To: enclosure design team
Subject: kick-off, 2U sliding fibre enclosure

Data-centre installers need a 2U rack enclosure that slides forward and breaks out MPO trunk cables to LC ports. Today they work behind live racks, and disturb neighbouring links. We plan 24,000 a year.

**Function**
- 192 LC ports (IEC 61754-20) in front, fed by 12-fibre MPO connectors (IEC 61754-7), OM3 fibre.
- Any 24 ports come out forward as a group, without tools, while the others stay live. A group can't go in upside down, and one knock must not free it.
- The ports slide forward at least 180 mm with the trunks plugged in, moved by one hand at either side with 40 N at most. They lock shut by hand.
- The trunk space opens from behind, in the rack, without tools.

**Fit**
- EIA-310, 2U: 482.6 mm over the mounting flanges, hole columns 465.1 mm apart, M6 screws, 450 mm between posts, 88.9 mm high.
- At most 170 mm ahead of the posts' front face when shut (cabinet door), and 250 mm behind it.
- At most 7 kg, so that one person can hold it while another drives the screws.

**Cables**
- Up to four 6 mm trunks enter from behind and split into 3 mm legs. Least bend radius: 60 mm for trunks, 30 mm for legs and bare fibre.
- Patch cords need tying ahead of the ports.

**Loads**
- Fully open: 50 N of cables, and 250 N sideways, with no lasting bend.
- 40 N on plugging a trunk connector.
- A 50 N pull on a trunk must not reach its connectors.

**Surroundings**
- Dry, dusty equipment room. Any plastic we make is UL 94 V-0.
- All metalwork is bonded to the rack's earth lead, which ends in an M4 ring.

The maker is a sheet-metal shop that also moulds plastics. Its press brakes keep one inside radius for each sheet thickness, and final assembly is by hand.

**Design reasoning**

**What the open drawer has to survive**

The hardest case is the drawer fully out. With 50 N of cords at its front lip, 270 mm ahead of the shell, and 85 mm of slide still engaged, the slides' tails are pushed up with 50 × 272 / 85 = 160 N, or 80 N each, besides the drawer's own weight. The 250 N sideways load is worse. It reaches the slides through the last two screws on each side, 66 mm apart, and loads the rearmost pair with 250 × 211 / 66 = 800 N, about 400 N a side.

**Eight cassettes in a 430 mm body**

Groups of 24 ports make eight cassettes, each with twelve duplex adapters. I lay them four across and two high, with the adapters in two rows of six. The alternative is one row of twelve, two cassettes across and four high. Its pitch would be 21 mm, and a 10.3 mm adapter would leave 10.7 mm for a finger. Two rows leave a lane 15 mm wide between neighbouring cassettes' adapters, and the latch goes there.

The width adds up. From 429.6 mm I take 1.0 of shell, 11.1 of slide, 1.2 of drawer wall and 1.5 of panel on each side. That leaves 400 mm for a row of faces 393 mm long.

**Where the posts meet the body**

The shell is 298 mm deep, so ears at its front edge would break the 250 mm limit behind the posts. I set their mounting face 84 mm back. The body then reaches 214 mm behind the posts, and the cable shelf 149 mm ahead of them.

**Slides that don't jam**

A plain steel slide is lighter, but a hand at one wing pulls about 213 mm off centre. With 85 mm engaged, the drawer jams once friction exceeds 85 / (2 × 213) = 0.20, which painted steel can reach. I buy two-member ball slides, 290 mm long with 205 mm of stroke. Shut, the trunk plugs end 166 mm behind the shell's front edge; open, they stand 39 mm ahead of it. Two shallow drawers would disturb fewer links, but a second pair of slides adds 480 g.

Behind its floor the drawer's walls run on as channels with 16 mm flanges, to carry the slides' tails. Two cross plates tie the walls together, and a doubler inside each wall backs the last runner screw.

Two M3 thumb screws lock the drawer. A spring catch would be quicker, but needs play to engage. Each screw clamps its ferrule on a tab of the ear, which removes end play and bonds the drawer to the shell. The screw floats 0.4 mm each way to find its nut.

**Getting a cassette past the cable shelf**

The shelf's lip stands at 16 mm, and keeps the cords on the shelf. A level lower cassette has its underside at 13.3 mm and would hit it. I tilt every cassette 3 degrees, falling to the rear, so it leaves on a rising line and clears the lip by 1.3 mm.

The latch is a fork pinched from above and below. A single arm would let go at one knock; here the other prong still holds. Each barb catches 0.8 mm behind the panel. The prongs are 3 mm thick and flex over 20 mm, so the strain on entry is about 1.5 × 3 × 0.8 / 20.25² = 0.9%, modest for PC-ABS. The panel's latch slot is on one side only, so an inverted cassette won't go home.

**Trunks that stay put while the drawer moves**

If trunks slid through the rear wall with the drawer, every opening would drag them 205 mm, and an outside pull would reach the connectors. Instead they are tied to plates on the rear wall. About 350 mm of each leg runs on in a hairpin to ties on the drawer's back wall. The tie points are about 60 mm apart shut and 265 mm open, so there is slack at both ends.

The bay between the walls is 68 mm deep, which gives a 3 mm leg a radius of (68 − 3) / 2 = 32.5 mm. Inside each cassette, bare fibre runs round a spool of 30 mm radius.

**A cover with no room for screws**

Only 0.9 mm is left above the 88 mm body, and screws in the top can't be reached in the rack. The cover slides on from behind. Three lugs enter the rear wall, a finger of each skirt passes under the ear screws' nuts, and a dimple on the finger clicks into the shell.

Its powder coat would cut the cover off from earth. So a tongue, 40 mm long and 8 mm wide, is lanced from each side of the shell and presses on a patch of the skirt that is left bare. The tongue is bent in 0.9 mm and the skirt pushes it back 0.5 mm, which takes 210,000 × 8 × 1³ × 0.5 / (4 × 40³) = 3.3 N and stresses it to about 98 MPa.

**Steel and plastic at this volume**

At 24,000 a year, dies pierce and blank the sheet, and brakes bend it. Drawer, cross plates and the flat doublers are 1.2 mm DC01, with 1.2 mm brake bends. Shell and cover are 1.0 mm, with 1.0 mm bends, to save weight; only the cover's lanced lugs are bent tighter, at 0.6 mm, and need a die for it. The front panel is 1.5 mm, because its narrowest neck between windows is only 6.3 mm wide; 1.2 mm sheet would multiply the bending stress there by (1.5 / 1.2)² = 1.56. The ears are 2 mm, from a progressive die. Powder coat protects these parts and is masked at threads and bonding faces. The anchor plates are galvanised.

The 192,000 cassettes are moulded in V-0 PC-ABS with 1.4 mm walls and draft. The lid snaps on, so a cassette needs no screws. Adapters, caps, terminated harnesses, slides, grommets and fasteners are bought.

**Order of assembly**

Clinch the nuts, posts and stud, spot weld the panel, cross plates and doublers into the drawer, then coat. Screw the shell's rear corners, and fit grommets, earth nut and anchor plates. Fit the slides, then the ears. Press the lock ferrules into the drawer's wings on the bench, since the ears' tabs later stand where the anvil must go. Insert the drawer and screw it to the runners from inside. Fill, close and test the cassettes, push them in, and slide on the cover.

**Check against the brief**

- 192 ports to the LC and MPO standards: met.
- Swap by hand in groups of 24, not upside down, safe from one knock: met, except that a swap among live neighbours is to be tested. The lower cassettes' 1.3 mm over the lip means cords must be moved aside first, so it has to be tried on a full shelf with its cords tied. The latch is light, at an estimated 2.5 N a prong.
- Travel of 180 mm: met, 205 mm. Force of 40 N: to be tested.
- Locks by hand: met.
- Opens from behind in the rack: missed where the unit above is as deep. The cover comes off backwards, but the rear wall stays, so hands must reach in from above. The rear wall must get a door that opens by hand, and the anchor plates must move off it, so the bends of trunks and legs have to be worked out anew. The cover's release is to be tested. I estimate 36 N in 1.2 mm sheet, so 36 / 1.2³ = 21 N in its 1.0 mm, and about 2 N more for the rub of the earthing tongues.
- 2U rack fit: met, with an 88 mm high, 430 mm wide body.
- Ahead of and behind the posts: met, 149 and 214 mm.
- Mass of 7 kg: not shown yet. The 6.8 kg as drawn is only 3% under the limit and rests on assumed weights for the bought parts, so a coated sample must go on the scales. The ball slides and cross plates are worth it to me, so shell and cover give up the weight: 1.2 mm sheet in place of their 1.0 mm, over 346,000 mm², would add 346,000 × 0.2 × 7.85 / 10⁶ = 0.54 kg and miss the limit at 7.3 kg. Only 0.2 kg is left for what the rear wall's door adds, which has to be weighed, and the stiffness of shell and cover has to be checked.
- 50 N on the open drawer: to be tested.
- 250 N sideways: to be tested. I expect about 110 MPa in the walls. At the last runner screw a single sheet would see about 230 MPa, and DC01 can yield below that, so the 1.2 mm doubler welded inside each wall there halves the stress to about 115 MPa. By the same sum the front two rail screws on each side, 46 mm apart, load the foremost pair with 250 × 263 / 46 = 1,430 N. The stress in the shell's 1.0 mm sides there must be worked out before release.
- 40 N of plugging: to be tested. The panel's necks should see about 110 MPa, and begin to yield at a tug of about 75 N on an upper cassette.
- 50 N trunk pull: to be tested, as it depends on the straps' grip.
- Bare fibre at 30 mm: met on the spool; to be tested where it fans out to the plugs.
- Legs at 30 mm: to be tested through the travel. The anchor plates leave only 61.8 mm of depth, so the hairpins must turn beside them.
- Trunks at 60 mm: to be tested. The nearest entry is only 35 mm from the end of its plate. Entry for four trunks is met as drawn, with a 25 mm hole for each.
- Tying of patch cords: met, with twelve pairs of slots.
- V-0: open until we name a PC-ABS grade whose rating covers our thinnest sections, such as the 1.0 mm webs between LC adapters.
- Dust: caps and grommets keep it out of ports and entries; the box is not sealed.
- Earth bonding: met for shell, ears and locked drawer; to be tested for the open drawer, which is bonded only through its ball slides, and for the cover, which is bonded only through the shell's two tongues. The rear wall's door needs a bond too. The stud faces inward, so with four trunks the lead has to share an entry.

The rear wall's door and the anchor plates' new place are not drawn yet and hold up release.

design.py (build123d, millimetres) builds the pieces and their assembly, and ends with product, the parts list, where each made piece names the folder of its shop programs. Its other words: bodies: what moves as one, the first standing still; joins: how the copies of a body hold; joints: a tree, each at 0 in the pose drawn; after: joints that move first; stops: copies that meet at the end of a range; couples: gears, screws, belts and cables; cables: drawn only; order: each copy with the way it comes from, and how far; show: about six seconds of the product at work; stands: false if it is held, hung or bolted down; mounted: what a wall, door or bench holds; comes_out: pulls right out; limbs: a latch, tab or flap that bends as part of its piece; carries: the load of its use; yearly: how many are made in a year; spec: the ratings, loads, sizes and flows of such a product; turn: leaves its place by turning; tools: tool points with their payload. Part 1 of 2:

FILE: design.py
"""2U sliding MPO-to-LC fibre enclosure: eight cassettes, 192 LC ports."""
from math import cos, radians, sin, tan
from build123d import *

BOTH = (-1, 1)
FLIP = Rot(0, 180, 0)
SIDES = [FLIP, Location()]
STANDING = (Align.CENTER, Align.CENTER, Align.MIN)

# Shell and cover; y = 0 is their front edge
WIDTH, DEPTH, HEIGHT = 429.6, 298, 88
SIDE, MID = WIDTH / 2, HEIGHT / 2
SHEET, BEND_R = 1.2, 1.2
SKIN, SKIN_R = 1, 1  # the sheet of shell and cover
NOTCH_W, NOTCH_D = 400, 18
FLOOR_NOTCH_W = 406  # clears the panel's cheeks
SKIRT_H, REAR_SKIRT_H, SKIRT_GAP, SKIRT_END = 25, 15, 0.4, 294
SKIRT_X, REAR_Y = SIDE - SKIN - SKIRT_GAP, DEPTH - SKIN - SKIRT_GAP
REAR_W, RELIEF_Y, LEDGE = 420, 293, 12  # the rear wall's bends, and its ledge under the cover
REAR_FULL_W, REAR_FULL_Z = 427, (7, 43)  # the wall closes the corners
CORNER_ZS, CORNER_END, CORNER_RELIEF = (45, 61), 198, (1.5, 3)  # a tab of each side is screwed to the rear wall
CORNER_Y, CORNER_SCREW = REAR_Y - SKIN - 0.1, (204, 54)
ENTRY_D, ENTRY_XS = 25, (-175, -130, 130, 175)  # trunk entries
EARTH = (110, 68)  # M4 stud; the powder is masked here, under the ears and slides, and at the lock screws

# The cover slides on from behind: its lugs enter the rear wall, a finger of each skirt passes under the ears' nuts, and a dimple on it clicks in
LUG_W, LUG_L, LUG_R, LUG_XS, LUG_Z = 12, 5, 0.6, (-140, 0, 140), 76.5
LUG_SLOT = (16, 3)  # with room for the powder on lug, slot, ledge and cover
FINGER_TIP, FINGER_ROOT, SKIRT_SLOT = 38, 80, 8.6
DIMPLE_D, DIMPLE_H, DIMPLE_HOLE, DIMPLE_Y, DIMPLE_Z = 2.6, 1, 4.2, 46, 68

# A tongue in each side of the shell earths the cover: bent in 0.9, it is pressed back to the skirt's gap; the powder is masked where they touch
TONGUE_YS, TONGUE_Z, TONGUE_W, TONGUE_SLIT = (200, 240), 77.5, 8, 1.5

# Mouldings
DRAFT, ROOT_R = 0.5, 0.6

# Fastenings
M3_CLEAR, M4_CLEAR, WASHER_T = 3.4, 4.5, 1
M3_CLINCH, M4_CLINCH, CLINCH_SHANK = 4.2, 5.4, 0.9  # shanks of self-clinching nuts and posts
M3_NUT, M4_NUT = (6.3, 1.5), (7.9, 2)  # their bodies
COLLAR_H = 1.1  # drawn and tapped collars
M3_SINK, M4_SINK = (5.4, 4), (7.5, 5.1)  # a countersink for an undercut head, and its hole

# Rack ears: EIA-310, 2U, for M6 screws
RACK_W, RACK_HOLES = 482.6, 465.1
RACK_SLOT, RACK_SLOT_ZS = (13, 6.6), (-38.1, -6.35, 6.35, 38.1)
TALL_SLOT, TALL_SLOT_ZS = (7, 17, 2), (-22.2, 22.2)
EAR_T, EAR_R, EAR_CORNER = 2, 1, 1
EAR_H, EAR_FRONT, EAR_BACK = 87, 4, 84
EAR_SCREWS = [(y, MID + z) for y in (10.5, 42.5, 74.5) for z in (-34, 34)]
ACCESS_D, ACCESS_Y = 6.5, 66  # of each ear's two holes, the lower lies over a rail screw
TAB_H, TAB_RELIEF = 12, (2.5, 4.5)  # carries the lock screw's nut
SKIRT_SLOT_Z = EAR_SCREWS[-1][1] + (M4_NUT[0] - SKIRT_SLOT) / 2  # the skirts sit on the upper nuts

# Ball slides
SLIDE_Z, RAIL_SCREW_YS = 32, (20, ACCESS_Y, 209, 275)
STROKE, SLIDE_H, SLIDE_BACK = 205, 35, 292
RAIL_FRONT, RAIL_W = 2, 9.4
RUNNER_FRONT, RUNNER_H, RUNNER_SCREW_YS = 20, 22, (34, 130, 219, 285)
STOP_XS, STOP_T = (4, 8), 2

# Front panel
PANEL_T, PANEL_R = 1.5, 1.5
PANEL_Y, PANEL_Z = 15.5, (1.5, 86)
WING_X, WING_CORNER = 226, 2
FLANGE_W, FLANGE_RELIEF_ZS = 393, (7.5, 81)
FOOT_D, TOP_D, TOP_Z = 24, 12, 85.5  # the foot is welded, and the top flange stiffens the panel against plugging
TOP_FALL = 10  # the top flange is a ramp for a cover that sags
BAY_PITCH_X, BAY_PITCH_Z = 98.5, 37
BAYS = [((i - 1.5) * BAY_PITCH_X, MID + j * BAY_PITCH_Z) for j in (0.5, -0.5) for i in range(4)]
WINDOW, WINDOW_R = (87, 25.7), 0.6
LATCH_WINDOW_X, LATCH_WINDOW_H = 48.7, 13  # on one side only, so that a cassette can't go in upside down

# Captive M3 screws that lock the drawer; each runs in a ferrule, which it clamps on the ear's tab
LOCK_X, KNOB_D, KNOB_H = 221.2, 8, 3
LOCK_L, LOCK_PITCH, LOCK_TRAVEL = 10.5, 0.5, 4
LOCK_FLOAT = 0.4  # each way in its ferrule, so that the screw finds its nut
FERRULE_D, FERRULE_HOLE, FERRULE_BORE, FERRULE_RIM = 5.5, 5.4, 3 + 2 * LOCK_FLOAT, (7, 1)  # its shank is knurled
LOCK_Y = -PANEL_T - FERRULE_RIM[1]

# Drawer and its cable shelf
FLOOR_Z, DRAWER_X = 2.5, NOTCH_W / 2 + PANEL_T + SHEET
DRAWER_H, DRAWER_FRONT = 45, 19
LAP_FRONT, LAP_Z = 2, 9  # the walls lap the panel's cheeks
RETURN_W, RETURN_Y, RETURN_Z = 16, 145, 48  # the walls end as channels, which carry the slides' tails
APRON_W, APRON_Y = 396, 12
SHELF_W, SHELF_Y = 370, -65
LIP_Z, LIP_CORNER = 16, 2
OPENING, OPENING_X, OPENING_Y = (140, 30), 95, -27
TIE_SLOT, TIE_PITCH, TIE_COUNT, TIE_Y = (11, 2.5), (30, 5), 12, -50
SLIDE_W = SIDE - SKIN - DRAWER_X

# Two plates tie the drawer's walls: the bay guide, which carries the cassettes' tails, and the back wall
CROSS_W, CROSS_FLANGE, CROSS_RELIEF = 396, 14, 3.5
GUIDE_Y, GUIDE_TOP = 94, 78
BACK_Y, BACK_TOP = 227, 46.5
BACK_TIE_PITCH, BACK_TIE_ROWS, BACK_TIE_Z = 12, 3, 25
FLOOR_END, FLOOR_END_R = BACK_Y - SHEET / 2 - BEND_R, 5
DOUBLER, DOUBLER_AT = (62, 38), (260, 25)  # doubles each wall at the last runner screw

# Each trunk bends inward at R60 and is tied to a plate on the shell's rear wall. Its 3 mm legs run on in a hairpin 350 long and are tied
# to the drawer's back wall. The hairpin opens with the stroke; shut, it lies at R32.5 in the bay between the two walls
ANCHOR, ANCHOR_R, ANCHOR_X = (80, 30), 3, 55
ANCHOR_SLOT, ANCHOR_PITCH, ANCHOR_SLOTS = (8, 3), (12, 16), 5
POST_PITCH, POST_H = 66, 6
POSTS = [(s * ANCHOR_X + e * POST_PITCH / 2, MID) for s in BOTH for e in BOTH]

# Cassette frame: a face and a tray; y = 0 is the face, z = 0 the middle of its ports
FACE_W, FACE_TOP, FACE_T, FACE_R = 97.5, 16.4, 2, 2
CASSETTE_Y = PANEL_Y - FACE_T
SLOPE, SWAP = 3, 145  # the tray falls to the rear, so that the straight way out clears the shelf's lip
FALL, UPRIGHT = tan(radians(SLOPE)), Rot(SLOPE, 0, 0)
WALL, TRAY_W, TRAY_END, TRAY_LOW, TRAY_RIM = 1.4, 86.4, 123, -12.2, 11.4
TAIL_R, TRAY_EDGE_R = 6, 2
FLOOR_RAMP, LID_RAMP = (10, 3), (33, 6.3)  # lead the tail into its windows
SPOOL_R, SPOOL_T, SPOOL_Y, SPOOL_TOP = 30, 1.3, 86, -5  # holds the fibres' slack at their least radius
KEEPER, KEEPERS = (5, 8), [Pos(0, SPOOL_Y) * Rot(0, 0, angle) for angle in (15, 50, 130, 165)]
FIBRE_D, COIL_R, COIL_Z = 0.25, 33, -7.5

# Its latch is a fork: finger and thumb pinch the two prongs from above and below, and draw the cassette out by them
LATCH_XS, LATCH_TIP, LATCH_ROOT, LATCH_T, LATCH_SLIT = (44.2, 48.4), -15, 24, 3, 1.4
LATCH_H, LATCH_OPEN, LATCH_NOTCH, LATCH_TURN = 12.4, 8.8, 16.6, 3.6
BARB_Y, BARB_H, BARB_L = FACE_T + PANEL_T + 0.25, 1.1, 8  # with room for the panel's powder
RIDGE_L, RIDGE_H = 2, 1

# Cassette lid
LID_FRONT, SNAP_PLAY = 1.6, 0.15
HOOK_X, HOOK_YS, HOOK_W, HOOK_Z, HOOK_BARB, HOOK_NOSE = 41.6, (46, 110), 10, -2.5, 0.8, 3
HOOKS = [Pos(0, y) * Rot(0, 0, turn) for y in HOOK_YS for turn in (0, 180)]

# LC ports: IEC 61754-20
LC_PORT, LC_DUPLEX, LC_CATCH = 4.69, 6.25, 9.9
LC_BODY, LC_FLANGE, LC_WINDOW = (12.8, 9.3), (13.5, 10.3), (13, 9.6)  # SC simplex footprint
LC_LENGTH, LC_PROUD, LC_AXIS, LC_PLUG_END = 25, 4.5, -1, 24
LC_COLUMNS, LC_PITCH_X, LC_PITCH_Z = 6, 14, 10.8
LC_Y = LC_LENGTH / 2 - LC_PROUD
CAP_HEAD, CAP_PROUD = 5.5, 3.5

# MPO ports: IEC 61754-7
MPO_MOUTH, MPO_NOSE, MPO_CATCH = (12.6, 7.9), (9.7, 5.1), 8.3
MPO_BODY, MPO_FLANGE_W, MPO_WINDOW = (15, 9.8), 17, (15.2, 10)
MPO_KEYWAY = (2.6, 0.8)
MPO_LENGTH, MPO_PLUG_END = 26, 30
MPO_X, MPO_Y = 30, TRAY_END - WALL / 2


def bent(points, thickness=SHEET, radius=BEND_R):
    """Section of a bent sheet about its middle line."""
    with BuildSketch() as section:
        with BuildLine():
            middle = FilletPolyline(*points, radius=radius + thickness / 2)
        trace(middle.edges(), line_width=thickness)
    return section.sketch


def block(xs, ys, zs):
    """A box between two x, two y and two z."""
    return Pos(sum(xs) / 2, sum(ys) / 2, sum(zs) / 2) * Box(*(abs(b - a) for a, b in (xs, ys, zs)), mode=Mode.PRIVATE)


def across(y):
    """The plane at y, with x to the right and z up; its normal points to the front."""
    return Plane.XZ.offset(-y)


def turned(*profile):
    """A round feature about z, from its (radius, z) corners."""
    with BuildPart() as feature:
        with BuildSketch(Plane.XZ):
            Polygon(*profile, align=None)
        revolve(axis=Axis.Z)
    return feature.part


def drafted(outline, plane, height, angle):
    """A prism that narrows by the angle as it rises from the plane."""
    with BuildPart() as prism:
        with BuildSketch(plane):
            add(outline)
        extrude(amount=height)
        draft(prism.faces().sort_by(Axis(plane.origin, plane.z_dir))[1:-1], plane, angle)
    return prism.part


def window_z(y):
    """How far a bay's window lies above the middle of its ports, in a sheet at y."""
    return (TRAY_LOW + TRAY_RIM + WALL) / 2 - (y - CASSETTE_Y) * FALL


def make_shell():
    half = SKIN / 2
    with BuildPart() as shell:
        with BuildSketch(across(DEPTH)):
            add(bent([(half - SIDE, HEIGHT), (half - SIDE, half), (SIDE - half, half), (SIDE - half, HEIGHT)], SKIN, SKIN_R))
        extrude(amount=DEPTH)
        flat = SIDE - SKIN - SKIN_R
        add(block((-FLOOR_NOTCH_W / 2, FLOOR_NOTCH_W / 2), (0, NOTCH_D), (0, SKIN)), mode=Mode.SUBTRACT)
        add(block((-flat, flat), (RELIEF_Y, DEPTH), (0, SKIN)), mode=Mode.SUBTRACT)
        # Rear wall
        top = HEIGHT - SKIN - half
        with BuildSketch(Plane.YZ):
            add(bent([(RELIEF_Y, half), (REAR_Y - half, half), (REAR_Y - half, top), (REAR_Y - LEDGE, top)], SKIN, SKIN_R))
        extrude(amount=REAR_W / 2, both=True)
        add(block((-REAR_FULL_W / 2, REAR_FULL_W / 2), (REAR_Y - SKIN, REAR_Y), REAR_FULL_Z))
        with BuildSketch(across(REAR_Y)):
            with Locations([(x, MID) for x in ENTRY_XS]):
                Circle(ENTRY_D / 2)
            with Locations([(x, LUG_Z) for x in LUG_XS]):
                SlotOverall(*LUG_SLOT)
            with Locations(POSTS):
                Circle(M3_CLINCH / 2)
            with Locations(EARTH):
                Circle(4 / 2)
        extrude(amount=SKIN, mode=Mode.SUBTRACT)
        # Corner tabs
        (low, high), root = CORNER_ZS, CORNER_Y - CORNER_RELIEF[1]
        for s in BOTH:
            add(block((s * flat, s * SIDE), (root, DEPTH), (low - CORNER_RELIEF[0], high + CORNER_RELIEF[0])), mode=Mode.SUBTRACT)
            with BuildSketch(Plane.XY.offset(low)):
                add(bent([(s * (SIDE - half), root), (s * (SIDE - half), CORNER_Y - half), (s * CORNER_END, CORNER_Y - half)], SKIN, SKIN_R))
            extrude(amount=high - low, dir=(0, 0, 1))
            with Locations(Pos(s * CORNER_SCREW[0], CORNER_Y - SKIN, CORNER_SCREW[1]) * Rot(90, 0, 0)):
                Cylinder((3 + SKIN) / 2, COLLAR_H, align=STANDING)
                Hole(3 / 2, 2 * SKIN)
            with Locations(Pos(s * CORNER_SCREW[0], REAR_Y, CORNER_SCREW[1]) * Rot(-90, 0, 0)):
                CounterSinkHole(M3_SINK[1] / 2, M3_SINK[0] / 2, SKIN, 90)
        # Tongues that earth the cover, as its skirts press them back
        (tip, back), gap = TONGUE_YS, TONGUE_W / 2 + TONGUE_SLIT
        for s in BOTH:
            add(block((s * flat, s * SIDE), (tip - TONGUE_SLIT, back), (TONGUE_Z - gap, TONGUE_Z + gap)), mode=Mode.SUBTRACT)
            with BuildSketch(Plane.XY.offset(TONGUE_Z)):
                corners = [(SIDE - SKIN - SKIRT_GAP, tip), (SIDE - SKIRT_GAP, tip), (SIDE, back), (SIDE - SKIN, back)]
                Polygon(*[(s * x, y) for x, y in corners][::s], align=None)
            extrude(amount=TONGUE_W / 2, both=True)
        # Side walls: holes for the cover and the ears' nuts, countersinks for the rails
        with BuildSketch(Plane.YZ):
            with Locations((DIMPLE_Y, DIMPLE_Z)):
                Circle(DIMPLE_HOLE / 2)
            with Locations(EAR_SCREWS):
                Circle(M4_CLINCH / 2)
        extrude(amount=SIDE, both=True, mode=Mode.SUBTRACT)
        with Locations([Pos(s * SIDE, y, SLIDE_Z) * Rot(0, 90 * s, 0) for s in BOTH for y in RAIL_SCREW_YS]):
            CounterSinkHole(M3_SINK[1] / 2, M3_SINK[0] / 2, SKIN, 90)
    return shell.part


def make_cover():
    half, low = SKIN / 2, HEIGHT - SKIRT_H
    with BuildPart() as cover:
        with BuildSketch(across(SKIRT_END)):
            add(bent([(half - SKIRT_X, low), (half - SKIRT_X, HEIGHT - half), (SKIRT_X - half, HEIGHT - half), (SKIRT_X - half, low)], SKIN, SKIN_R))
        extrude(amount=SKIRT_END)
        with BuildSketch(Plane.YZ):
            add(bent([(SKIRT_END, HEIGHT - half), (DEPTH - half, HEIGHT - half), (DEPTH - half, HEIGHT - REAR_SKIRT_H)], SKIN, SKIN_R))
        extrude(amount=REAR_W / 2, both=True)
        add(block((-NOTCH_W / 2, NOTCH_W / 2), (0, NOTCH_D), (low, HEIGHT)), mode=Mode.SUBTRACT)
        # Fingers
        with BuildSketch(Plane.YZ):
            with Locations((0, SKIRT_SLOT_Z)):
                SlotOverall(2 * FINGER_ROOT, SKIRT_SLOT)
                Rectangle(2 * FINGER_TIP, SKIRT_H, align=(Align.CENTER, Align.MAX))
        extrude(amount=SIDE, both=True, mode=Mode.SUBTRACT)
        # Lanced lugs, each bent inward on a round root
        root = LUG_Z - half - LUG_R
        for x in LUG_XS:
            add(block((x - LUG_W / 2, x + LUG_W / 2), (DEPTH - SKIN, DEPTH), (root, LUG_Z + LUG_L)), mode=Mode.SUBTRACT)
            with BuildSketch(Plane.YZ.offset(x)):
                add(bent([(DEPTH - half, root - SKIN), (DEPTH - half, LUG_Z), (DEPTH - half - LUG_L, LUG_Z)], SKIN, LUG_R))
            extrude(amount=LUG_W / 2, both=True)
        # Dimples, each with its pit behind it
        with Locations([Pos(s * SKIRT_X, DIMPLE_Y, DIMPLE_Z) * Rot(0, 90 * s, 0) for s in BOTH]):
            for z, mode in ((0, Mode.ADD), (-SKIN, Mode.SUBTRACT)):
                with Locations((0, 0, z)):
                    Cone(DIMPLE_D / 2 + DIMPLE_H, DIMPLE_D / 2, DIMPLE_H, align=STANDING, mode=mode)
    return cover.part


def make_ear():
    """The right ear; x = 0 is the shell's side, z = 0 its middle."""
    half, reach, tab_end = EAR_T / 2, RACK_W / 2 - SIDE, WING_X - SIDE
    root = EAR_FRONT + TAB_RELIEF[1]
    with BuildPart() as ear:
        with BuildSketch():
            add(bent([(half, EAR_FRONT), (half, EAR_BACK - half), (reach, EAR_BACK - half)], EAR_T, EAR_R))
        extrude(amount=EAR_H / 2, both=True)
        fillet(ear.edges().filter_by(Axis.Y).group_by(Axis.X)[-1] + ear.edges().filter_by(Axis.X).group_by(Axis.Y)[0], EAR_CORNER)
        gap = TAB_H / 2 + TAB_RELIEF[0]
        add(block((0, EAR_T), (EAR_FRONT, root), (-gap, gap)), mode=Mode.SUBTRACT)
        with BuildSketch():
            add(bent([(half, root), (half, EAR_FRONT + half), (tab_end, EAR_FRONT + half)], EAR_T, EAR_R))
        extrude(amount=TAB_H / 2, both=True)
        fillet(ear.edges().filter_by(Axis.Y).filter_by_position(Axis.X, tab_end - 0.1, tab_end + 0.1), WING_CORNER)
        # Rack slots; a small hole in the flange, and in line with it one in the tab for the lock screw's nut
        with BuildSketch(across(EAR_BACK)):
            with Locations([(RACK_HOLES / 2 - SIDE, z) for z in RACK_SLOT_ZS]):
                SlotOverall(*RACK_SLOT)
            with Locations([(RACK_HOLES / 2 - SIDE, z) for z in TALL_SLOT_ZS]):
                RectangleRounded(*TALL_SLOT)
            with Locations((LOCK_X - SIDE, 0)):
                Circle(M3_CLINCH / 2)
        extrude(amount=EAR_BACK, mode=Mode.SUBTRACT)
        with Locations([Pos(EAR_T, y, z - MID) * Rot(0, 90, 0) for y, z in EAR_SCREWS]):
            CounterSinkHole(M4_SINK[1] / 2, M4_SINK[0] / 2, EAR_T, 90)
        with Locations([Pos(EAR_T, ACCESS_Y, s * (MID - SLIDE_Z)) * Rot(0, 90, 0) for s in BOTH]):
            Hole(ACCESS_D / 2, EAR_T)
    return ear.part


def make_drawer():
    half = SHEET / 2
    floor, wall = FLOOR_Z + half, DRAWER_X - half
    with BuildPart() as drawer:
        with BuildSketch(across(SLIDE_BACK)):
            add(bent([(-wall, DRAWER_H), (-wall, floor), (wall, floor), (wall, DRAWER_H)]))
        extrude(amount=SLIDE_BACK - DRAWER_FRONT)
        # Cable shelf
        add(block((-APRON_W / 2, APRON_W / 2), (APRON_Y, DRAWER_FRONT), (FLOOR_Z, FLOOR_Z + SHEET)))
        with BuildSketch(Plane.YZ):
            add(bent([(APRON_Y, floor), (SHELF_Y + half, floor), (SHELF_Y + half, LIP_Z)]))
        extrude(amount=SHELF_W / 2, both=True)
        fillet(drawer.edges().filter_by(Axis.Y).filter_by_position(Axis.Z, LIP_Z - 0.1, LIP_Z + 0.1), LIP_CORNER)
        with BuildSketch(Plane.XY.offset(FLOOR_Z)):
            with Locations([(s * OPENING_X, OPENING_Y) for s in BOTH]):
                SlotOverall(*OPENING)
            with Locations((0, TIE_Y)), GridLocations(*TIE_PITCH, TIE_COUNT, 2):
                SlotOverall(*TIE_SLOT)
            with Locations((0, SLIDE_BACK)):
                RectangleRounded(2 * (DRAWER_X - RETURN_W), 2 * (SLIDE_BACK - FLOOR_END), FLOOR_END_R)
        extrude(amount=SHEET, mode=Mode.SUBTRACT)
        # Side walls: laps for the front panel, returns, holes for the runners
        for s in BOTH:
            add(block((s * (DRAWER_X - SHEET), s * DRAWER_X), (LAP_FRONT, DRAWER_FRONT), (LAP_Z, DRAWER_H)))
            with BuildSketch(across(SLIDE_BACK)):
                add(bent([(s * wall, DRAWER_H), (s * wall, RETURN_Z - half), (s * (DRAWER_X - RETURN_W), RETURN_Z - half)]))
            extrude(amount=SLIDE_BACK - RETURN_Y, dir=(0, -1, 0))
        with Locations([Pos(0, y, SLIDE_Z) * Rot(0, 90, 0) for y in RUNNER_SCREW_YS]):
            Hole(M4_CLEAR / 2, SIDE)
    return drawer.part


def cross_plate(y, top, way):
    """A plate across the drawer; its top flange points to the rear, its foot and end tabs the given way."""
    half, sole, tip = SHEET / 2, FLOOR_Z + SHEET, y + way * CROSS_FLANGE
    wall = DRAWER_X - SHEET - half
    with BuildPart() as plate:
        with BuildSketch(Plane.YZ):
            add(bent([(tip, sole + half), (y, sole + half), (y, top - half), (y + CROSS_FLANGE, top - half)]))
        extrude(amount=CROSS_W / 2, both=True)
        with BuildSketch(Plane.XY.offset(sole + CROSS_RELIEF)):
            add(bent([(-wall, tip), (-wall, y), (wall, y), (wall, tip)]))
        extrude(amount=top - sole - 2 * CROSS_RELIEF, dir=(0, 0, 1))
    return plate.part

def make_guide():
    with BuildPart() as guide:
        add(cross_plate(GUIDE_Y, GUIDE_TOP, 1))
        with BuildSketch(across(GUIDE_Y)):
            with Locations([(x, z + window_z(GUIDE_Y)) for x, z in BAYS]):
                RectangleRounded(*WINDOW, WINDOW_R)
        extrude(amount=SHEET, both=True, mode=Mode.SUBTRACT)
    return guide.part


def make_back():
    with BuildPart() as back:
        add(cross_plate(BACK_Y, BACK_TOP, -1))
        with BuildSketch(across(BACK_Y)):
            with Locations((0, BACK_TIE_Z)), GridLocations(TIE_PITCH[0], BACK_TIE_PITCH, TIE_COUNT, BACK_TIE_ROWS):
                SlotOverall(*TIE_SLOT)
        extrude(amount=SHEET, both=True, mode=Mode.SUBTRACT)
        with Locations(Pos(0, RUNNER_SCREW_YS[2], SLIDE_Z) * Rot(0, 90, 0)):
            Hole(M4_CLEAR / 2, SIDE)
    return back.part

def make_doubler():
    """It lies flat inside either wall of the drawer; x = 0 is the middle of its sheet."""
    with BuildPart() as doubler:
        with BuildSketch(Plane.YZ):
            with Locations(DOUBLER_AT):
                Rectangle(*DOUBLER)
            with Locations((RUNNER_SCREW_YS[3], SLIDE_Z)):
                Circle(M4_CLEAR / 2, mode=Mode.SUBTRACT)
        extrude(amount=SHEET / 2, both=True)
    return doubler.part


def make_panel():
    half = PANEL_T / 2
    face, cheek = PANEL_Y + half, NOTCH_W / 2 + half
    with BuildPart() as panel:
        with BuildSketch(Plane.XY.offset(PANEL_Z[0])):
            add(bent([(-WING_X, -half), (-cheek, -half), (-cheek, face), (cheek, face), (cheek, -half), (WING_X, -half)], PANEL_T, PANEL_R))
        extrude(amount=PANEL_Z[1] - PANEL_Z[0])
        ends = panel.edges().filter_by(Axis.Y).group_by(Axis.X)
        fillet(ends[0] + ends[-1], WING_CORNER)
        # Foot and top flange, each between two reliefs
        flat = NOTCH_W / 2 - PANEL_R
        for edge, relief, z, depth, fall in zip(PANEL_Z, FLANGE_RELIEF_ZS, (FLOOR_Z + SHEET + half, TOP_Z - half), (FOOT_D, TOP_D), (0, TOP_FALL)):
            add(block((-flat, flat), (PANEL_Y, PANEL_Y + PANEL_T), (edge, relief)), mode=Mode.SUBTRACT)
            with BuildSketch(Plane.YZ):
                add(bent([(face, relief), (face, z), (PANEL_Y + depth, z - (depth - half) * tan(radians(fall)))], PANEL_T, PANEL_R))
            extrude(amount=FLANGE_W / 2, both=True)
        # Cassette windows, and holes for the lock screws
        with BuildSketch(across(PANEL_Y + PANEL_T)):
            with Locations([(x, z + window_z(face)) for x, z in BAYS]):
                RectangleRounded(*WINDOW, WINDOW_R)
            with Locations([(x + LATCH_WINDOW_X / 2, z - (face - CASSETTE_Y) * FALL) for x, z in BAYS]):
                RectangleRounded(LATCH_WINDOW_X, LATCH_WINDOW_H, WINDOW_R)
        extrude(amount=PANEL_T, mode=Mode.SUBTRACT)
        with Locations([Pos(s * LOCK_X, -PANEL_T, MID) * Rot(90, 0, 0) for s in BOTH]):
            Hole(FERRULE_HOLE / 2, PANEL_T)
    return panel.part


def make_anchor():
    with BuildPart() as anchor:
        with BuildSketch():
            RectangleRounded(*ANCHOR, ANCHOR_R)
            with GridLocations(*ANCHOR_PITCH, ANCHOR_SLOTS, 2):
                SlotOverall(*ANCHOR_SLOT, mode=Mode.SUBTRACT)
            with GridLocations(POST_PITCH, 0, 2, 1):
                Circle(M3_CLEAR / 2, mode=Mode.SUBTRACT)
        extrude(amount=SHEET)
    return anchor.part


def behind_face(y):
    """The plane so far behind a cassette's face; its normal points to the front."""
    return Plane(UPRIGHT * across(y).location)


def latch_gap():
    """The room between the prongs and the tray; it widens downward and to the front."""
    inner, tip = LATCH_XS[0] + 0.4, 2 * LATCH_TIP
    with BuildSketch() as plan:
        Polygon((0, tip), (inner + 0.5, tip), (inner, 2 * FACE_T), (inner, LATCH_ROOT), (0, LATCH_ROOT), align=None)
    return drafted(plan.sketch, Plane.XY.offset(-LATCH_NOTCH), 2 * LATCH_NOTCH + FACE_T * 3, 2 * DRAFT)


def latch():
    """Two prongs from one root, each with a barb behind the panel and a ridge for the finger."""
    slit, out, nose = LATCH_SLIT / 2, LATCH_H / 2, LATCH_ROOT + LATCH_T
    prong = [(LATCH_ROOT, slit), (BARB_Y, out - LATCH_T), (LATCH_TIP, LATCH_OPEN / 2), (LATCH_TIP, out + RIDGE_H), (LATCH_TIP + RIDGE_L, out + RIDGE_H),
             (LATCH_TIP + RIDGE_L + RIDGE_H, out), (BARB_Y, out), (BARB_Y, out + BARB_H), (BARB_Y + 1, out + BARB_H), (BARB_Y + BARB_L, out - 1),
             (LATCH_ROOT, slit + LATCH_T), (nose, slit + LATCH_T / 2)]
    with BuildPart() as fork:
        with BuildSketch(mode=Mode.PRIVATE) as side:
            corners = prong + [(y, -z) for y, z in reversed(prong)]
            Polygon(*[(y - z * FALL * (y < LATCH_ROOT), z) for y, z in reversed(corners)], align=None)
            fillet([v for v in side.vertices() if abs(v.Y) < LATCH_SLIT], ROOT_R)
        with BuildSketch(Plane.YZ.offset(TRAY_W / 2 - WALL / 2)):
            add(side.sketch)
        extrude(amount=LATCH_XS[1] - (TRAY_W - WALL) / 2, dir=(1, 0, 0))
        add(latch_gap(), mode=Mode.SUBTRACT)
        # Lead-in at the root
        with BuildSketch():
            Polygon((LATCH_XS[1], nose - 2), (LATCH_XS[1], nose), (LATCH_XS[1] - 1.2, nose), align=None)
        extrude(amount=LATCH_H, both=True, mode=Mode.SUBTRACT)
    return fork.part


def tray_plan(inset, front):
    side, end = TRAY_W / 2 - inset, TRAY_END - inset
    with BuildSketch() as plan:
        Polygon((-side, front), (side, front), (side, end), (-side, end), align=None)
        fillet(plan.vertices().group_by(Axis.Y)[-1], TAIL_R - inset)
    return plan.sketch


def under_rim(rise=0):
    """All that lies under the tray's rim, or under a skin so far above it."""
    rim, ramp = TRAY_RIM + rise, TRAY_END - LID_RAMP[0]
    tail, far = rim - LID_RAMP[1], 2 * TRAY_END
    with BuildPart() as room:
        with BuildSketch(Plane.YZ):
            Polygon((-far, -far), (far, -far), (far, tail), (TRAY_END, tail), (ramp, rim), (-far, rim), align=None)
        extrude(amount=far, both=True)
    return room.part


def tub(inset):
    """The solid shape of the tray, so far under its skin."""
    low, ramp = TRAY_LOW + inset, TRAY_END - FLOOR_RAMP[0]
    with BuildPart() as shape:
        add(drafted(tray_plan(inset, -FACE_T), Plane(Pos(0, 0, TRAY_RIM) * FLIP), TRAY_RIM - low, DRAFT))
        with BuildSketch(Plane.YZ):
            Polygon((ramp, low), (TRAY_END, low), (TRAY_END, low + FLOOR_RAMP[1]), align=None)
        extrude(amount=TRAY_W, both=True, mode=Mode.SUBTRACT)
        heel = [e for e in shape.edges() if e.bounding_box().max.Z < low + FLOOR_RAMP[1] + 0.1 and (abs(e.center().X) > 1 or e.center().Y > ramp + 1)]
        fillet(heel, TRAY_EDGE_R - inset)
    return shape.part


def keeper_windows():
    """The openings in the floor that mould the keepers' undersides."""
    with BuildSketch() as plan:
        with Locations((SPOOL_R + KEEPER[0] / 2, 0)):
            Rectangle(KEEPER[0] + 1, KEEPER[1] + 0.5)
    window = drafted(plan.sketch, Plane.XY.offset(TRAY_LOW), SPOOL_TOP - SPOOL_T - TRAY_LOW, 2 * DRAFT)
    return [place * window for place in KEEPERS]


def hook_windows(s):
    """The openings in one side wall that catch the lid's hooks."""
    width = HOOK_W / 2 + SNAP_PLAY
    return [block((s * (HOOK_X - 1), s * FACE_W), (y - width, y + width), (HOOK_Z - HOOK_NOSE, HOOK_Z + SNAP_PLAY)) for y in HOOK_YS]


def make_frame():
    floor = TRAY_LOW + WALL
    with BuildPart() as frame:
        add(tub(0))
        add(tub(WALL), mode=Mode.SUBTRACT)
        add(under_rim(), mode=Mode.INTERSECT)
        split(bisect_by=behind_face(FACE_T / 2), keep=Keep.BOTTOM)
        # Face
        with BuildSketch(behind_face(0)) as face:
            low = TRAY_LOW / cos(radians(SLOPE))
            Polygon((-FACE_W / 2, low), (FACE_W / 2, low), (FACE_W / 2, FACE_TOP), (-FACE_W / 2, FACE_TOP), align=None)
            fillet(face.vertices(), FACE_R)
            with Locations((FACE_W / 2, 0)):
                Rectangle(FACE_W - TRAY_W + 0.4, LATCH_NOTCH, mode=Mode.SUBTRACT)
            with GridLocations(LC_PITCH_X, LC_PITCH_Z, LC_COLUMNS, 2):
                Rectangle(*LC_WINDOW, mode=Mode.SUBTRACT)
        extrude(amount=FACE_T / cos(radians(SLOPE)), dir=(0, 1, 0))
        add(latch())
        # Spool, and keepers that hold the coil down, each over the window that moulds it
        with Locations((0, SPOOL_Y)):
            lean = (SPOOL_TOP - floor) * tan(radians(2 * DRAFT))
            add(turned((SPOOL_R - SPOOL_T - lean, floor), (SPOOL_R + lean, floor), (SPOOL_R, SPOOL_TOP), (SPOOL_R - SPOOL_T, SPOOL_TOP)))
        keeper = block((SPOOL_R - SPOOL_T / 2, SPOOL_R + KEEPER[0]), (-KEEPER[1] / 2, KEEPER[1] / 2), (SPOOL_TOP - SPOOL_T, SPOOL_TOP))
        with Locations(KEEPERS):
            add(keeper)
        add(keeper_windows() + hook_windows(-1) + hook_windows(1), mode=Mode.SUBTRACT)
        # Seats for the MPO adapters
        with BuildSketch(across(TRAY_END)):
            with Locations((0, -MPO_WINDOW[1] / 2)), GridLocations(2 * MPO_X, 0, 2, 1):
                Rectangle(MPO_WINDOW[0], TRAY_RIM - TRAY_LOW, align=(Align.CENTER, Align.MIN))
        extrude(amount=2 * WALL, mode=Mode.SUBTRACT)
    return frame.part


def make_lid():
    """It drops on last, over the plugged and coiled fibres, and keeps the MPO adapters in their seats."""
    top, root, tip = TRAY_RIM + WALL, HOOK_X - 0.2, HOOK_Z - HOOK_NOSE
    notch = block((root, TRAY_W), (-HOOK_W / 2, HOOK_W / 2), (0, top))
    with BuildPart() as hook:
        with BuildSketch(Plane.XZ):
            Polygon((root, top), (root - WALL, top), (HOOK_X - 1.1, tip), (HOOK_X - 0.2, tip), (HOOK_X + HOOK_BARB, HOOK_Z - 0.6),
                    (HOOK_X + HOOK_BARB, HOOK_Z), (HOOK_X, HOOK_Z), align=None)
        extrude(amount=HOOK_W / 2, both=True)
    with BuildPart() as lid:
        with BuildSketch():
            add(tray_plan(0, LID_FRONT))
        extrude(amount=top)
        add(under_rim(), mode=Mode.SUBTRACT)
        # Hooks, each under the notch that moulds its barb
        with Locations(HOOKS):
            add(notch, mode=Mode.SUBTRACT)
            add(hook.part)
        add(under_rim(WALL), mode=Mode.INTERSECT)
    return lid.part


# Bought pieces
def make_rail():
    """A ball slide's outer member, lying on its back on z = 0."""
    stop = SLIDE_BACK - STOP_T - STROKE
    with BuildPart() as rail:
        with BuildSketch(across(SLIDE_BACK)):
            with Locations((0, RAIL_W / 2)):
                SlotOverall(SLIDE_H, RAIL_W)
                SlotOverall(SLIDE_H - 2 * SHEET, RAIL_W - 2 * SHEET, mode=Mode.SUBTRACT)
                Rectangle(RUNNER_H + 1, RAIL_W, align=(Align.CENTER, Align.MIN), mode=Mode.SUBTRACT)
        extrude(amount=SLIDE_BACK - RAIL_FRONT)
        with Locations([(0, y, SHEET) for y in RAIL_SCREW_YS]):
            Cylinder((3 + SHEET) / 2, COLLAR_H, align=STANDING)
            Hole(3 / 2)
        add([block([s * x for x in STOP_XS], (stop - STOP_T, stop), (SHEET, RAIL_W - SHEET)) for s in BOTH])
    return rail.part


def make_runner():
    """Its inner member, with its back on z = SLIDE_W."""
    web, edge = SLIDE_W - SHEET, 2 * SHEET
    with BuildPart() as runner:
        with BuildSketch(across(SLIDE_BACK)):
            with Locations((0, RAIL_W / 2)), GridLocations(SLIDE_H - RAIL_W, 0, 2, 1):
                Circle(RAIL_W / 2 - SHEET - 0.05)
            with Locations((0, (SLIDE_W + edge) / 2)):
                Rectangle(RUNNER_H, SLIDE_W - edge)
            Rectangle(RUNNER_H - 2 * SHEET, 2 * web, mode=Mode.SUBTRACT)
        extrude(amount=SLIDE_BACK - RUNNER_FRONT)
        with Locations([Pos(0, y, web) * FLIP for y in RUNNER_SCREW_YS]):
            Cylinder((4 + SHEET) / 2, COLLAR_H, align=STANDING)
            Hole(4 / 2)
        add([block([s * x for x in STOP_XS], (SLIDE_BACK - STOP_T, SLIDE_BACK), (edge, web)) for s in BOTH])
    return runner.part


# Adapters, plugs and caps have y = 0 at the plane where the ferrules meet.
def make_lc_adapter():
    mouth, roof = LC_LENGTH / 2, LC_AXIS + LC_PORT / 2
    with BuildPart() as adapter:
        Box(LC_BODY[0], LC_LENGTH, LC_BODY[1])
        with Locations((0, (LC_PROUD - LC_LENGTH) / 2)):
            Box(LC_FLANGE[0], LC_PROUD, LC_FLANGE[1])
        clip, top = FACE_T + 0.15 - LC_Y, LC_BODY[1] / 2
        with BuildSketch(Plane.YZ):
            Polygon((clip, -top - 0.6), (clip + 3, -top), (clip + 3, top), (clip, top + 0.6), align=None)
        extrude(amount=1, both=True)
        for x in (-LC_DUPLEX / 2, LC_DUPLEX / 2):
            for s in BOTH:
                add([block((x - LC_PORT / 2, x + LC_PORT / 2), (s * 1.2, s * mouth), (roof - LC_PORT, roof)),
                     block((x - 2.25, x + 2.25), (s * 1.2, s * LC_CATCH), (roof, roof + 2.2)),
                     block((x - 2.25, x + 2.25), (s * LC_CATCH, s * mouth), (roof, roof + 1)),
                     block((x - 1.25, x + 1.25), (s * LC_Y, s * mouth), (roof, LC_FLANGE[1]))], mode=Mode.SUBTRACT)
            with Locations(Pos(x, 0, LC_AXIS) * Rot(90, 0, 0)):
                Cylinder(2.9 / 2, 8)
                Cylinder(1.25 / 2, 8, mode=Mode.SUBTRACT)
    return adapter.part


def make_lc_cap():
    with BuildPart() as cap:
        for size, radius, length in ((LC_PORT, 0.4, -7), (CAP_HEAD, 1.6, CAP_PROUD)):
            with BuildSketch(across(-LC_LENGTH / 2)):
                with Locations((0, LC_AXIS)), GridLocations(LC_DUPLEX, 0, 2, 1):
                    RectangleRounded(size, size, radius)
            extrude(amount=length)
        add(block((-1, 1), (-LC_LENGTH / 2 - 1.5, -LC_LENGTH / 2), (LC_AXIS - 1, LC_AXIS + 1)))
    return cap.part


def make_lc_plugs():
    """Two plugs of the fan-out in their duplex clip."""
    nose, frame = LC_CATCH - 8.6, 4.47 / 2
    top, back = LC_AXIS + frame, nose + 12.1
    with BuildPart() as plugs:
        add(block((-6, 6), (back, back + 5), (LC_AXIS - frame - 0.5, top)))
        for x in (-LC_DUPLEX / 2, LC_DUPLEX / 2):
            add(block((x - frame, x + frame), (nose, back), (LC_AXIS - frame, top)))
            with BuildSketch(Plane.YZ.offset(x)):
                Polygon((nose + 0.5, top), (nose + 2.5, top), (nose + 3, top + 0.4), (back + 3, top + 2), (back + 3, top + 2.8), (nose + 1, top + 0.8), align=None)
            extrude(amount=1.15, both=True)
            add(block((x - 2.15, x + 2.15), (LC_CATCH - 1.5, LC_CATCH), (top + 1, top + 1.6)))
            with Locations(Pos(x, 0, LC_AXIS) * Rot(-90, 0, 0)):
                add(turned((0, 0), (3.1 / 2, 0), (3.1 / 2, 4.5), (0, 4.5)), mode=Mode.SUBTRACT)
                add(turned((0, 0), (1.249 / 2, 0), (1.249 / 2, 4.5), (0, 4.5)))
                add(turned((0, back + 5), (2.1, back + 5), (1, LC_PLUG_END), (0, LC_PLUG_END)))
    return plugs.part


def make_mpo_adapter():
    """Key up for the trunk, key down inside."""
    mouth = MPO_LENGTH / 2
    with BuildPart() as adapter:
        Box(MPO_BODY[0], MPO_LENGTH, MPO_BODY[1])
        with GridLocations(0, WALL + 0.6 + 1.5, 1, 2):
            Box(MPO_FLANGE_W, 1.5, MPO_BODY[1])
        Box(MPO_NOSE[0], MPO_LENGTH, MPO_NOSE[1], mode=Mode.SUBTRACT)
        for s in BOTH:
            add(block((-MPO_KEYWAY[0] / 2, MPO_KEYWAY[0] / 2), (0, s * mouth), (0, s * (MPO_NOSE[1] / 2 + MPO_KEYWAY[1]))), mode=Mode.SUBTRACT)
            add(block((-MPO_MOUTH[0] / 2, MPO_MOUTH[0] / 2), (s * 2, s * mouth), (-MPO_MOUTH[1] / 2, MPO_MOUTH[1] / 2)), mode=Mode.SUBTRACT)
            with BuildSketch():
                arm, hook = MPO_NOSE[0] / 2, 8.6 / 2
                for side in BOTH:
                    corners = [(arm, 2), (arm + 0.7, 2), (arm + 0.7, MPO_CATCH + 1.6), (arm, MPO_CATCH + 1.6), (hook, MPO_CATCH + 0.5), (hook, MPO_CATCH), (arm, MPO_CATCH)]
                    Polygon(*[(side * x, s * y) for x, y in corners][::side * s], align=None)
            extrude(amount=1.4, both=True)
    return adapter.part


def make_mpo_plug():
    with BuildPart() as plug:
        for (w, h), start, end in (((6.4, 2.5), 0, 1), ((9.54, 4.95), 1, MPO_CATCH), ((8.44, 4.95), MPO_CATCH, 10.2), ((12.4, 7.7), 10.2, 20), ((7, 4), 20, MPO_PLUG_END)):
            add(block((-w / 2, w / 2), (-end, -start), (-h / 2, h / 2)))
        key = MPO_KEYWAY[0] / 2 - 0.1
        add(block((-key, key), (-MPO_CATCH, -1), (0.1 - MPO_NOSE[1] / 2 - MPO_KEYWAY[1], 0)))
        with BuildSketch(Plane.XZ):
            with GridLocations(4.6, 0, 2, 1):
                Circle(0.7 / 2)
        extrude(amount=-2)
    return plug.part


def make_mpo_cap():
    with BuildPart() as cap:
        mouth = MPO_LENGTH / 2
        for (w, h), start, end in ((MPO_MOUTH, 10.2, mouth), (MPO_BODY, mouth, mouth + 1.5), ((9, 2), mouth + 1.5, mouth + 8)):
            add(block((-w / 2, w / 2), (start, end), (-h / 2, h / 2)))
    return cap.part


def make_grommet():
    r = ENTRY_D / 2
    return turned((0, -0.5), (r - 2, -0.5), (r - 2, -2), (r + 1.2, -2), (r + 1.2, 0), (r, 0), (r, SKIN), (r + 3, SKIN), (r + 3, 2 * SKIN), (r - 2, 2 * SKIN), (r - 2, 0.5), (0, 0.5))


def screw(body, top, size):
    """Sinks a cross recess in a screw's head."""
    with BuildPart() as recessed:
        add(body)
        with BuildSketch(Plane.XY.offset(top)):
            Rectangle(size, size / 4)
            Rectangle(size / 4, size)
        extrude(amount=-size / 3, mode=Mode.SUBTRACT)
    return recessed.part


def make_sunk_screw(d, length, head, height):
    """A countersunk screw for sheet: its head is undercut, and ends inside the sheet."""
    return screw(turned((0, -length), (d / 2, -length), (d / 2, -height), (head / 2 - height, -height), (head / 2, 0), (0, 0)), 0, d * 0.8)


def make_pan_screw(d, length, head, height):
    return screw(turned((0, -length), (d / 2, -length), (d / 2, 0), (head / 2, 0), (head / 2, height * 0.45), (head * 0.3, height), (0, height)), height, d * 0.85)


def make_lock_screw():
    # The head's rim is knurled, and a ring inside the ferrule keeps it captive
    knob = [(KNOB_D / 2, 0), (KNOB_D / 2, KNOB_H - 0.5), (KNOB_D / 2 - 0.5, KNOB_H), (0, KNOB_H)]
    return screw(turned((0, -LOCK_L), (1, -LOCK_L), (1.5, 0.5 - LOCK_L), (1.5, 0), *knob), KNOB_H, 4)


def make_ferrule():
    bore, body, (rim, rim_t), end = FERRULE_BORE / 2, FERRULE_D / 2, FERRULE_RIM, LOCK_Y - EAR_FRONT
    return turned((bore, end), (body, end), (body, -rim_t), (rim / 2, -rim_t), (rim / 2, 0), (bore, 0))


def make_nut(d, shank, body, height):
    """Self-clinching: the sheet's steel flows into its shank."""
    return turned((d / 2, -CLINCH_SHANK), (shank / 2, -CLINCH_SHANK), (shank / 2, 0), (body / 2, 0), (body / 2, height), (d / 2, height))


def make_stud():
    return turned((0, 0), (2, 0), (2, 9.5), (1.55, 10), (0, 10))


def make_washer():
    return turned((4.3 / 2, 0), (8 / 2, 0), (8 / 2, WASHER_T), (4.3 / 2, WASHER_T))


def make_hex_nut():
    with BuildPart() as nut:
        with BuildSketch():
            RegularPolygon(7 / 2, 6, major_radius=False)
            Circle(4 / 2, mode=Mode.SUBTRACT)
        extrude(amount=3.2)
    return nut.part


def make_post():
    return turned((1.5, 0), (M3_CLINCH / 2, 0), (M3_CLINCH / 2, POST_H), (1.5, POST_H))


def on_rear_wall(x, z, inward=0):
    """A place so far in from the rear wall's outside, with z pointing to the front."""
    return Pos(x, REAR_Y - inward, z) * Rot(90, 0, 0)


SLIDES = [Pos(s * (SIDE - SKIN), 0, SLIDE_Z) * Rot(0, -90 * s, 0) for s in BOTH]
RUNNER_SEATS = [slide * Pos(0, y, SLIDE_W + SHEET * (2 if y in RUNNER_SCREW_YS[2:] else 1)) for slide in SLIDES for y in RUNNER_SCREW_YS]
LOCKS = [Pos(s * LOCK_X, LOCK_Y, MID) * Rot(90, 0, 0) for s in BOTH]
CASSETTES = [Pos(x, CASSETTE_Y, z) * Rot(-SLOPE, 0, 0) for x, z in BAYS]
LC_PORTS = [UPRIGHT * side * Pos((i - (LC_COLUMNS - 1) / 2) * LC_PITCH_X, LC_Y, LC_PITCH_Z / 2) for side in SIDES for i in range(LC_COLUMNS)]

MPO_PORTS = [Pos(s * MPO_X, MPO_Y) for s in BOTH]

if __name__ == "__main__":
    ear, rail, runner, anchor, frame, lid = make_ear(), make_rail(), make_runner(), make_anchor(), make_frame(), make_lid()
    doubler = make_doubler()
    lc_adapter, lc_cap, lc_plugs = make_lc_adapter(), make_lc_cap(), make_lc_plugs()
    mpo_adapter, mpo_cap, mpo_plug = make_mpo_adapter(), make_mpo_cap(), make_mpo_plug()
    ear_screw, rail_screw = make_sunk_screw(4, 6, M4_SINK[0], 1.4), make_sunk_screw(3, 5, M3_SINK[0], 0.9)
    anchor_screw, runner_screw = make_pan_screw(3, 5, 5.6, 2.4), make_pan_screw(4, 6, 8, 3.1)
    lock_screw, ferrule, post, grommet = make_lock_screw(), make_ferrule(), make_post(), make_grommet()
    ear_nut, lock_nut = make_nut(4, M4_CLINCH, *M4_NUT), make_nut(3, M3_CLINCH, *M3_NUT)

    assembly = Compound(children=[
        Location() * make_shell(),  # Shell-1
        Location() * make_cover(),  # Cover-1
        *[Pos(0, 0, MID) * side * Pos(SIDE, 0, 0) * ear for side in SIDES],  # Ear
        *[Pos(s * (SIDE + EAR_T), y, z) * Rot(0, 90 * s, 0) * ear_screw for s in BOTH for y, z in EAR_SCREWS],  # Ear screw
        *[Pos(s * (SIDE - SKIN), y, z) * Rot(0, -90 * s, 0) * ear_nut for s in BOTH for y, z in EAR_SCREWS],  # Ear nut
        *[Pos(s * LOCK_X, EAR_FRONT + EAR_T, MID) * Rot(-90, 0, 0) * lock_nut for s in BOTH],  # Lock nut
        *[slide * rail for slide in SLIDES],  # Rail
        *[Pos(s * SIDE, y, SLIDE_Z) * Rot(0, 90 * s, 0) * rail_screw for s in BOTH for y in RAIL_SCREW_YS],  # Rail screw
        *[Pos(x, REAR_Y - SKIN, MID) * Rot(-90, 0, 0) * grommet for x in ENTRY_XS],  # Grommet
        *[on_rear_wall(s * CORNER_SCREW[0], CORNER_SCREW[1]) * FLIP * rail_screw for s in BOTH],  # Corner screw
        *[on_rear_wall(*place) * post for place in POSTS],  # Post
        *[on_rear_wall(s * ANCHOR_X, MID, POST_H) * anchor for s in BOTH],  # Anchor plate
        *[on_rear_wall(*place, POST_H + SHEET) * anchor_screw for place in POSTS],  # Anchor screw
        on_rear_wall(*EARTH) * make_stud(),  # Earth stud-1
        on_rear_wall(*EARTH, SKIN) * make_washer(),  # Toothed washer-1
        on_rear_wall(*EARTH, SKIN + WASHER_T) * make_hex_nut(),  # Earth nut-1
        Location() * make_drawer(),  # Drawer-1
        Location() * make_panel(),  # Front panel-1
        Location() * make_guide(),  # Bay guide-1
        Location() * make_back(),  # Back wall-1
        *[Pos(s * (DRAWER_X - 1.5 * SHEET), 0, 0) * doubler for s in BOTH],  # Wall doubler
        *[slide * runner for slide in SLIDES],  # Runner
        *[seat * runner_screw for seat in RUNNER_SEATS],  # Runner screw
        *[lock * ferrule for lock in LOCKS],  # Lock ferrule
        *[lock * lock_screw for lock in LOCKS],  # Lock screw
        *[bay * frame for bay in CASSETTES],  # Cassette frame
        *[bay * lid for bay in CASSETTES],  # Cassette lid
        *[bay * port * lc_adapter for bay in CASSETTES for port in LC_PORTS],  # LC adapter
        *[bay * port * lc_cap for bay in CASSETTES for port in LC_PORTS],  # LC dust cap
        *[bay * port * lc_plugs for bay in CASSETTES for port in LC_PORTS],  # LC plug pair
        *[bay * port * mpo_adapter for bay in CASSETTES for port in MPO_PORTS],  # MPO adapter
        *[bay * port * mpo_cap for bay in CASSETTES for port in MPO_PORTS],  # MPO dust cap
        *[bay * port * mpo_plug for bay in CASSETTES for port in MPO_PORTS],  # MPO plug
    ])


def copies(name, count, group=0):
    """The names of the group-th run of count copies."""
    return [f"{name}-{group * count + i + 1}" for i in range(count)]


def cassette(n):
    """The copies in one cassette."""
    return [c for name, count in IN_CASSETTE.items() for c in copies(name, count, n)]


def cassette_joins(n):
    frame = f"Cassette frame-{n + 1}"
    joins = [[f"Cassette lid-{n + 1}", frame, "snap"]]
    for adapter, cap, plugs in zip(*(copies(name, 12, n) for name in ("LC adapter", "LC dust cap", "LC plug pair"))):
        joins += [[adapter, frame, "snap"], [cap, adapter, "press"], [plugs, adapter, "snap"]]
    for adapter, cap, plug in zip(*(copies(name, 2, n) for name in ("MPO adapter", "MPO dust cap", "MPO plug"))):
        joins += [[cap, adapter, "press"], [plug, adapter, "snap"]]
    return joins


def put(names, way=None, travel=20):
    return {"put": names, "from": way, "travel": travel} if way else {"put": names}


def from_sides(name, count, travel=20):
    return [put(copies(name, count, i), [s, 0, 0], travel) for i, s in enumerate(BOTH)]


def cassette_steps(n):
    def lowered(names, way):
        """Into the open tray, and then along its port."""
        return {"put": copies(names, IN_CASSETTE[names], n), "path": [[13 * v for v in way], [30 * v for v in OFF_TRAY]]}

    # Both ends of each harness are plugged and its slack is laid round the spool while the tray is open
    steps = [put([f"Cassette frame-{n + 1}"]), *[put(copies("LC adapter", LC_COLUMNS, 2 * n + row), FRONT, 25) for row in (0, 1)],
             put(copies("LC dust cap", 12, n), FRONT), lowered("LC plug pair", BACK),
             put(copies("MPO adapter", 2, n), OFF_TRAY), put(copies("MPO dust cap", 2, n), [-v for v in OUT]), lowered("MPO plug", OUT),
             put([f"Cassette lid-{n + 1}"], OFF_TRAY, 30)]
    return [{"group": f"cassette {n + 1}", "steps": steps}, put([f"@cassette {n + 1}"], OUT, 220)]


def placed(n, point):
    """Where a point of a cassette lies."""
    return list((CASSETTES[n] * Pos(*point)).position)


def fibres(n):
    """From each MPO plug twelve fibres go once round the spool, and fan out to the LC plugs on its side."""
    body, runs = f"cassette {n + 1}", []
    ends = [(port * Pos(e * LC_DUPLEX / 2, LC_PLUG_END, LC_AXIS)).position for port in LC_PORTS for e in BOTH]
    for s in BOTH:
        for i, end in enumerate(sorted((e for e in ends if e.X * s > 0), key=lambda e: round(abs(e.X), 2))):
            x, r, z = MPO_X + (i - 5.5) * FIBRE_D, COIL_R + (i - 5.5) * FIBRE_D, COIL_Z + s * FIBRE_D
            way = [((s * x, MPO_Y - MPO_PLUG_END, 0), OUT), ((s * (x - r) / 2, SPOOL_Y - r, z / 2), [-s, 0, 0]), ((-s * r, SPOOL_Y, z), [-v for v in OUT]),
                   ((0, SPOOL_Y + r, z), [s, 0, 0]), ((s * r, SPOOL_Y, z), OUT), (end, FRONT)]
            runs.append({"d": FIBRE_D, "finish": AQUA, "through": [[body, placed(n, point), heading] for point, heading in way]})
    return runs


def thread(d, pitch, start, end):
    return [{"male": True, "d": d, "pitch": pitch, "from": [0, 0, -start], "to": [0, 0, -end]}]


def collars(d, pitch, ys, start):
    return [{"male": False, "d": d, "pitch": pitch, "from": [0, y, start], "to": [0, y, start + SHEET + COLLAR_H]} for y in ys]


def latches(n, turn):
    return {f"{prong} latch {n + 1}": turn for prong in PRONGS}


FRONT, BACK, UP = [0, -1, 0], [0, 1, 0], [0, 0, 1]
OUT, OFF_TRAY = [0, -cos(radians(SLOPE)), sin(radians(SLOPE))], [0, sin(radians(SLOPE)), cos(radians(SLOPE))]
IN_CASSETTE = {"Cassette frame": 1, "Cassette lid": 1, "LC adapter": 12, "LC dust cap": 12, "LC plug pair": 12, "MPO adapter": 2, "MPO dust cap": 2, "MPO plug": 2}
ALL, HANDS, PRONGS = range(8), ("left", "right"), ("lower", "upper")
PAINT, AQUA = "#444649 paint", "#62dad0 plastic"
BALL_SLIDE = {"bought": "two-member ball-bearing slide 35 x 11 x 290, stroke 205, with stops and release lever", "material": "steel", "finish": "zinc steel"}
PANEL_SCREW = {"bought": f"captive panel screw M3 in a press-in ferrule, head 8, float {LOCK_FLOAT}", "material": "steel", "finish": "blackened steel"}
SUNK_M3 = {"bought": "countersunk screw M3x5, undercut head 5.4 x 0.9", "material": "steel", "finish": PAINT, "threads": thread(3, 0.5, 0.9, 5)}
UNDONE = round(LOCK_TRAVEL / LOCK_PITCH * 360)
UNLOCKED, LOCKED = ({f"{side} lock.turn": turn for side in HANDS} for turn in (UNDONE, 0))

product = {
    "name": "2U sliding MPO-to-LC fibre enclosure",
    "yearly": 24000,
    "pieces": {
        "Shell": {"folder": "shell", "material": "steel DC01", "finish": PAINT},
        "Cover": {"folder": "cover", "material": "steel DC01", "finish": PAINT},
        "Ear": {"folder": "ear", "material": "steel DC01", "finish": PAINT},
        "Drawer": {"folder": "drawer", "material": "steel DC01", "finish": PAINT},
        "Front panel": {"folder": "front_panel", "material": "steel DC01", "finish": PAINT},
        "Bay guide": {"folder": "bay_guide", "material": "steel DC01", "finish": PAINT},
        "Back wall": {"folder": "back_wall", "material": "steel DC01", "finish": PAINT},
        "Wall doubler": {"folder": "wall_doubler", "material": "steel DC01", "finish": PAINT},
        "Anchor plate": {"folder": "anchor_plate", "material": "galvanised steel DX51D", "finish": "zinc steel"},
        "Cassette frame": {"folder": "cassette_frame", "material": "PC-ABS V0", "finish": "black plastic"},
        "Cassette lid": {"folder": "cassette_lid", "material": "PC-ABS V0", "finish": "black plastic"},
        # Adapters and plugs are of several materials, and an MPO plug with its fibres and twelve LC plugs is bought as one harness
        "LC adapter": {"bought": "LC duplex adapter, OM3, zirconia sleeves, spring clip", "material": "PC", "finish": AQUA, "grams": 2.5},
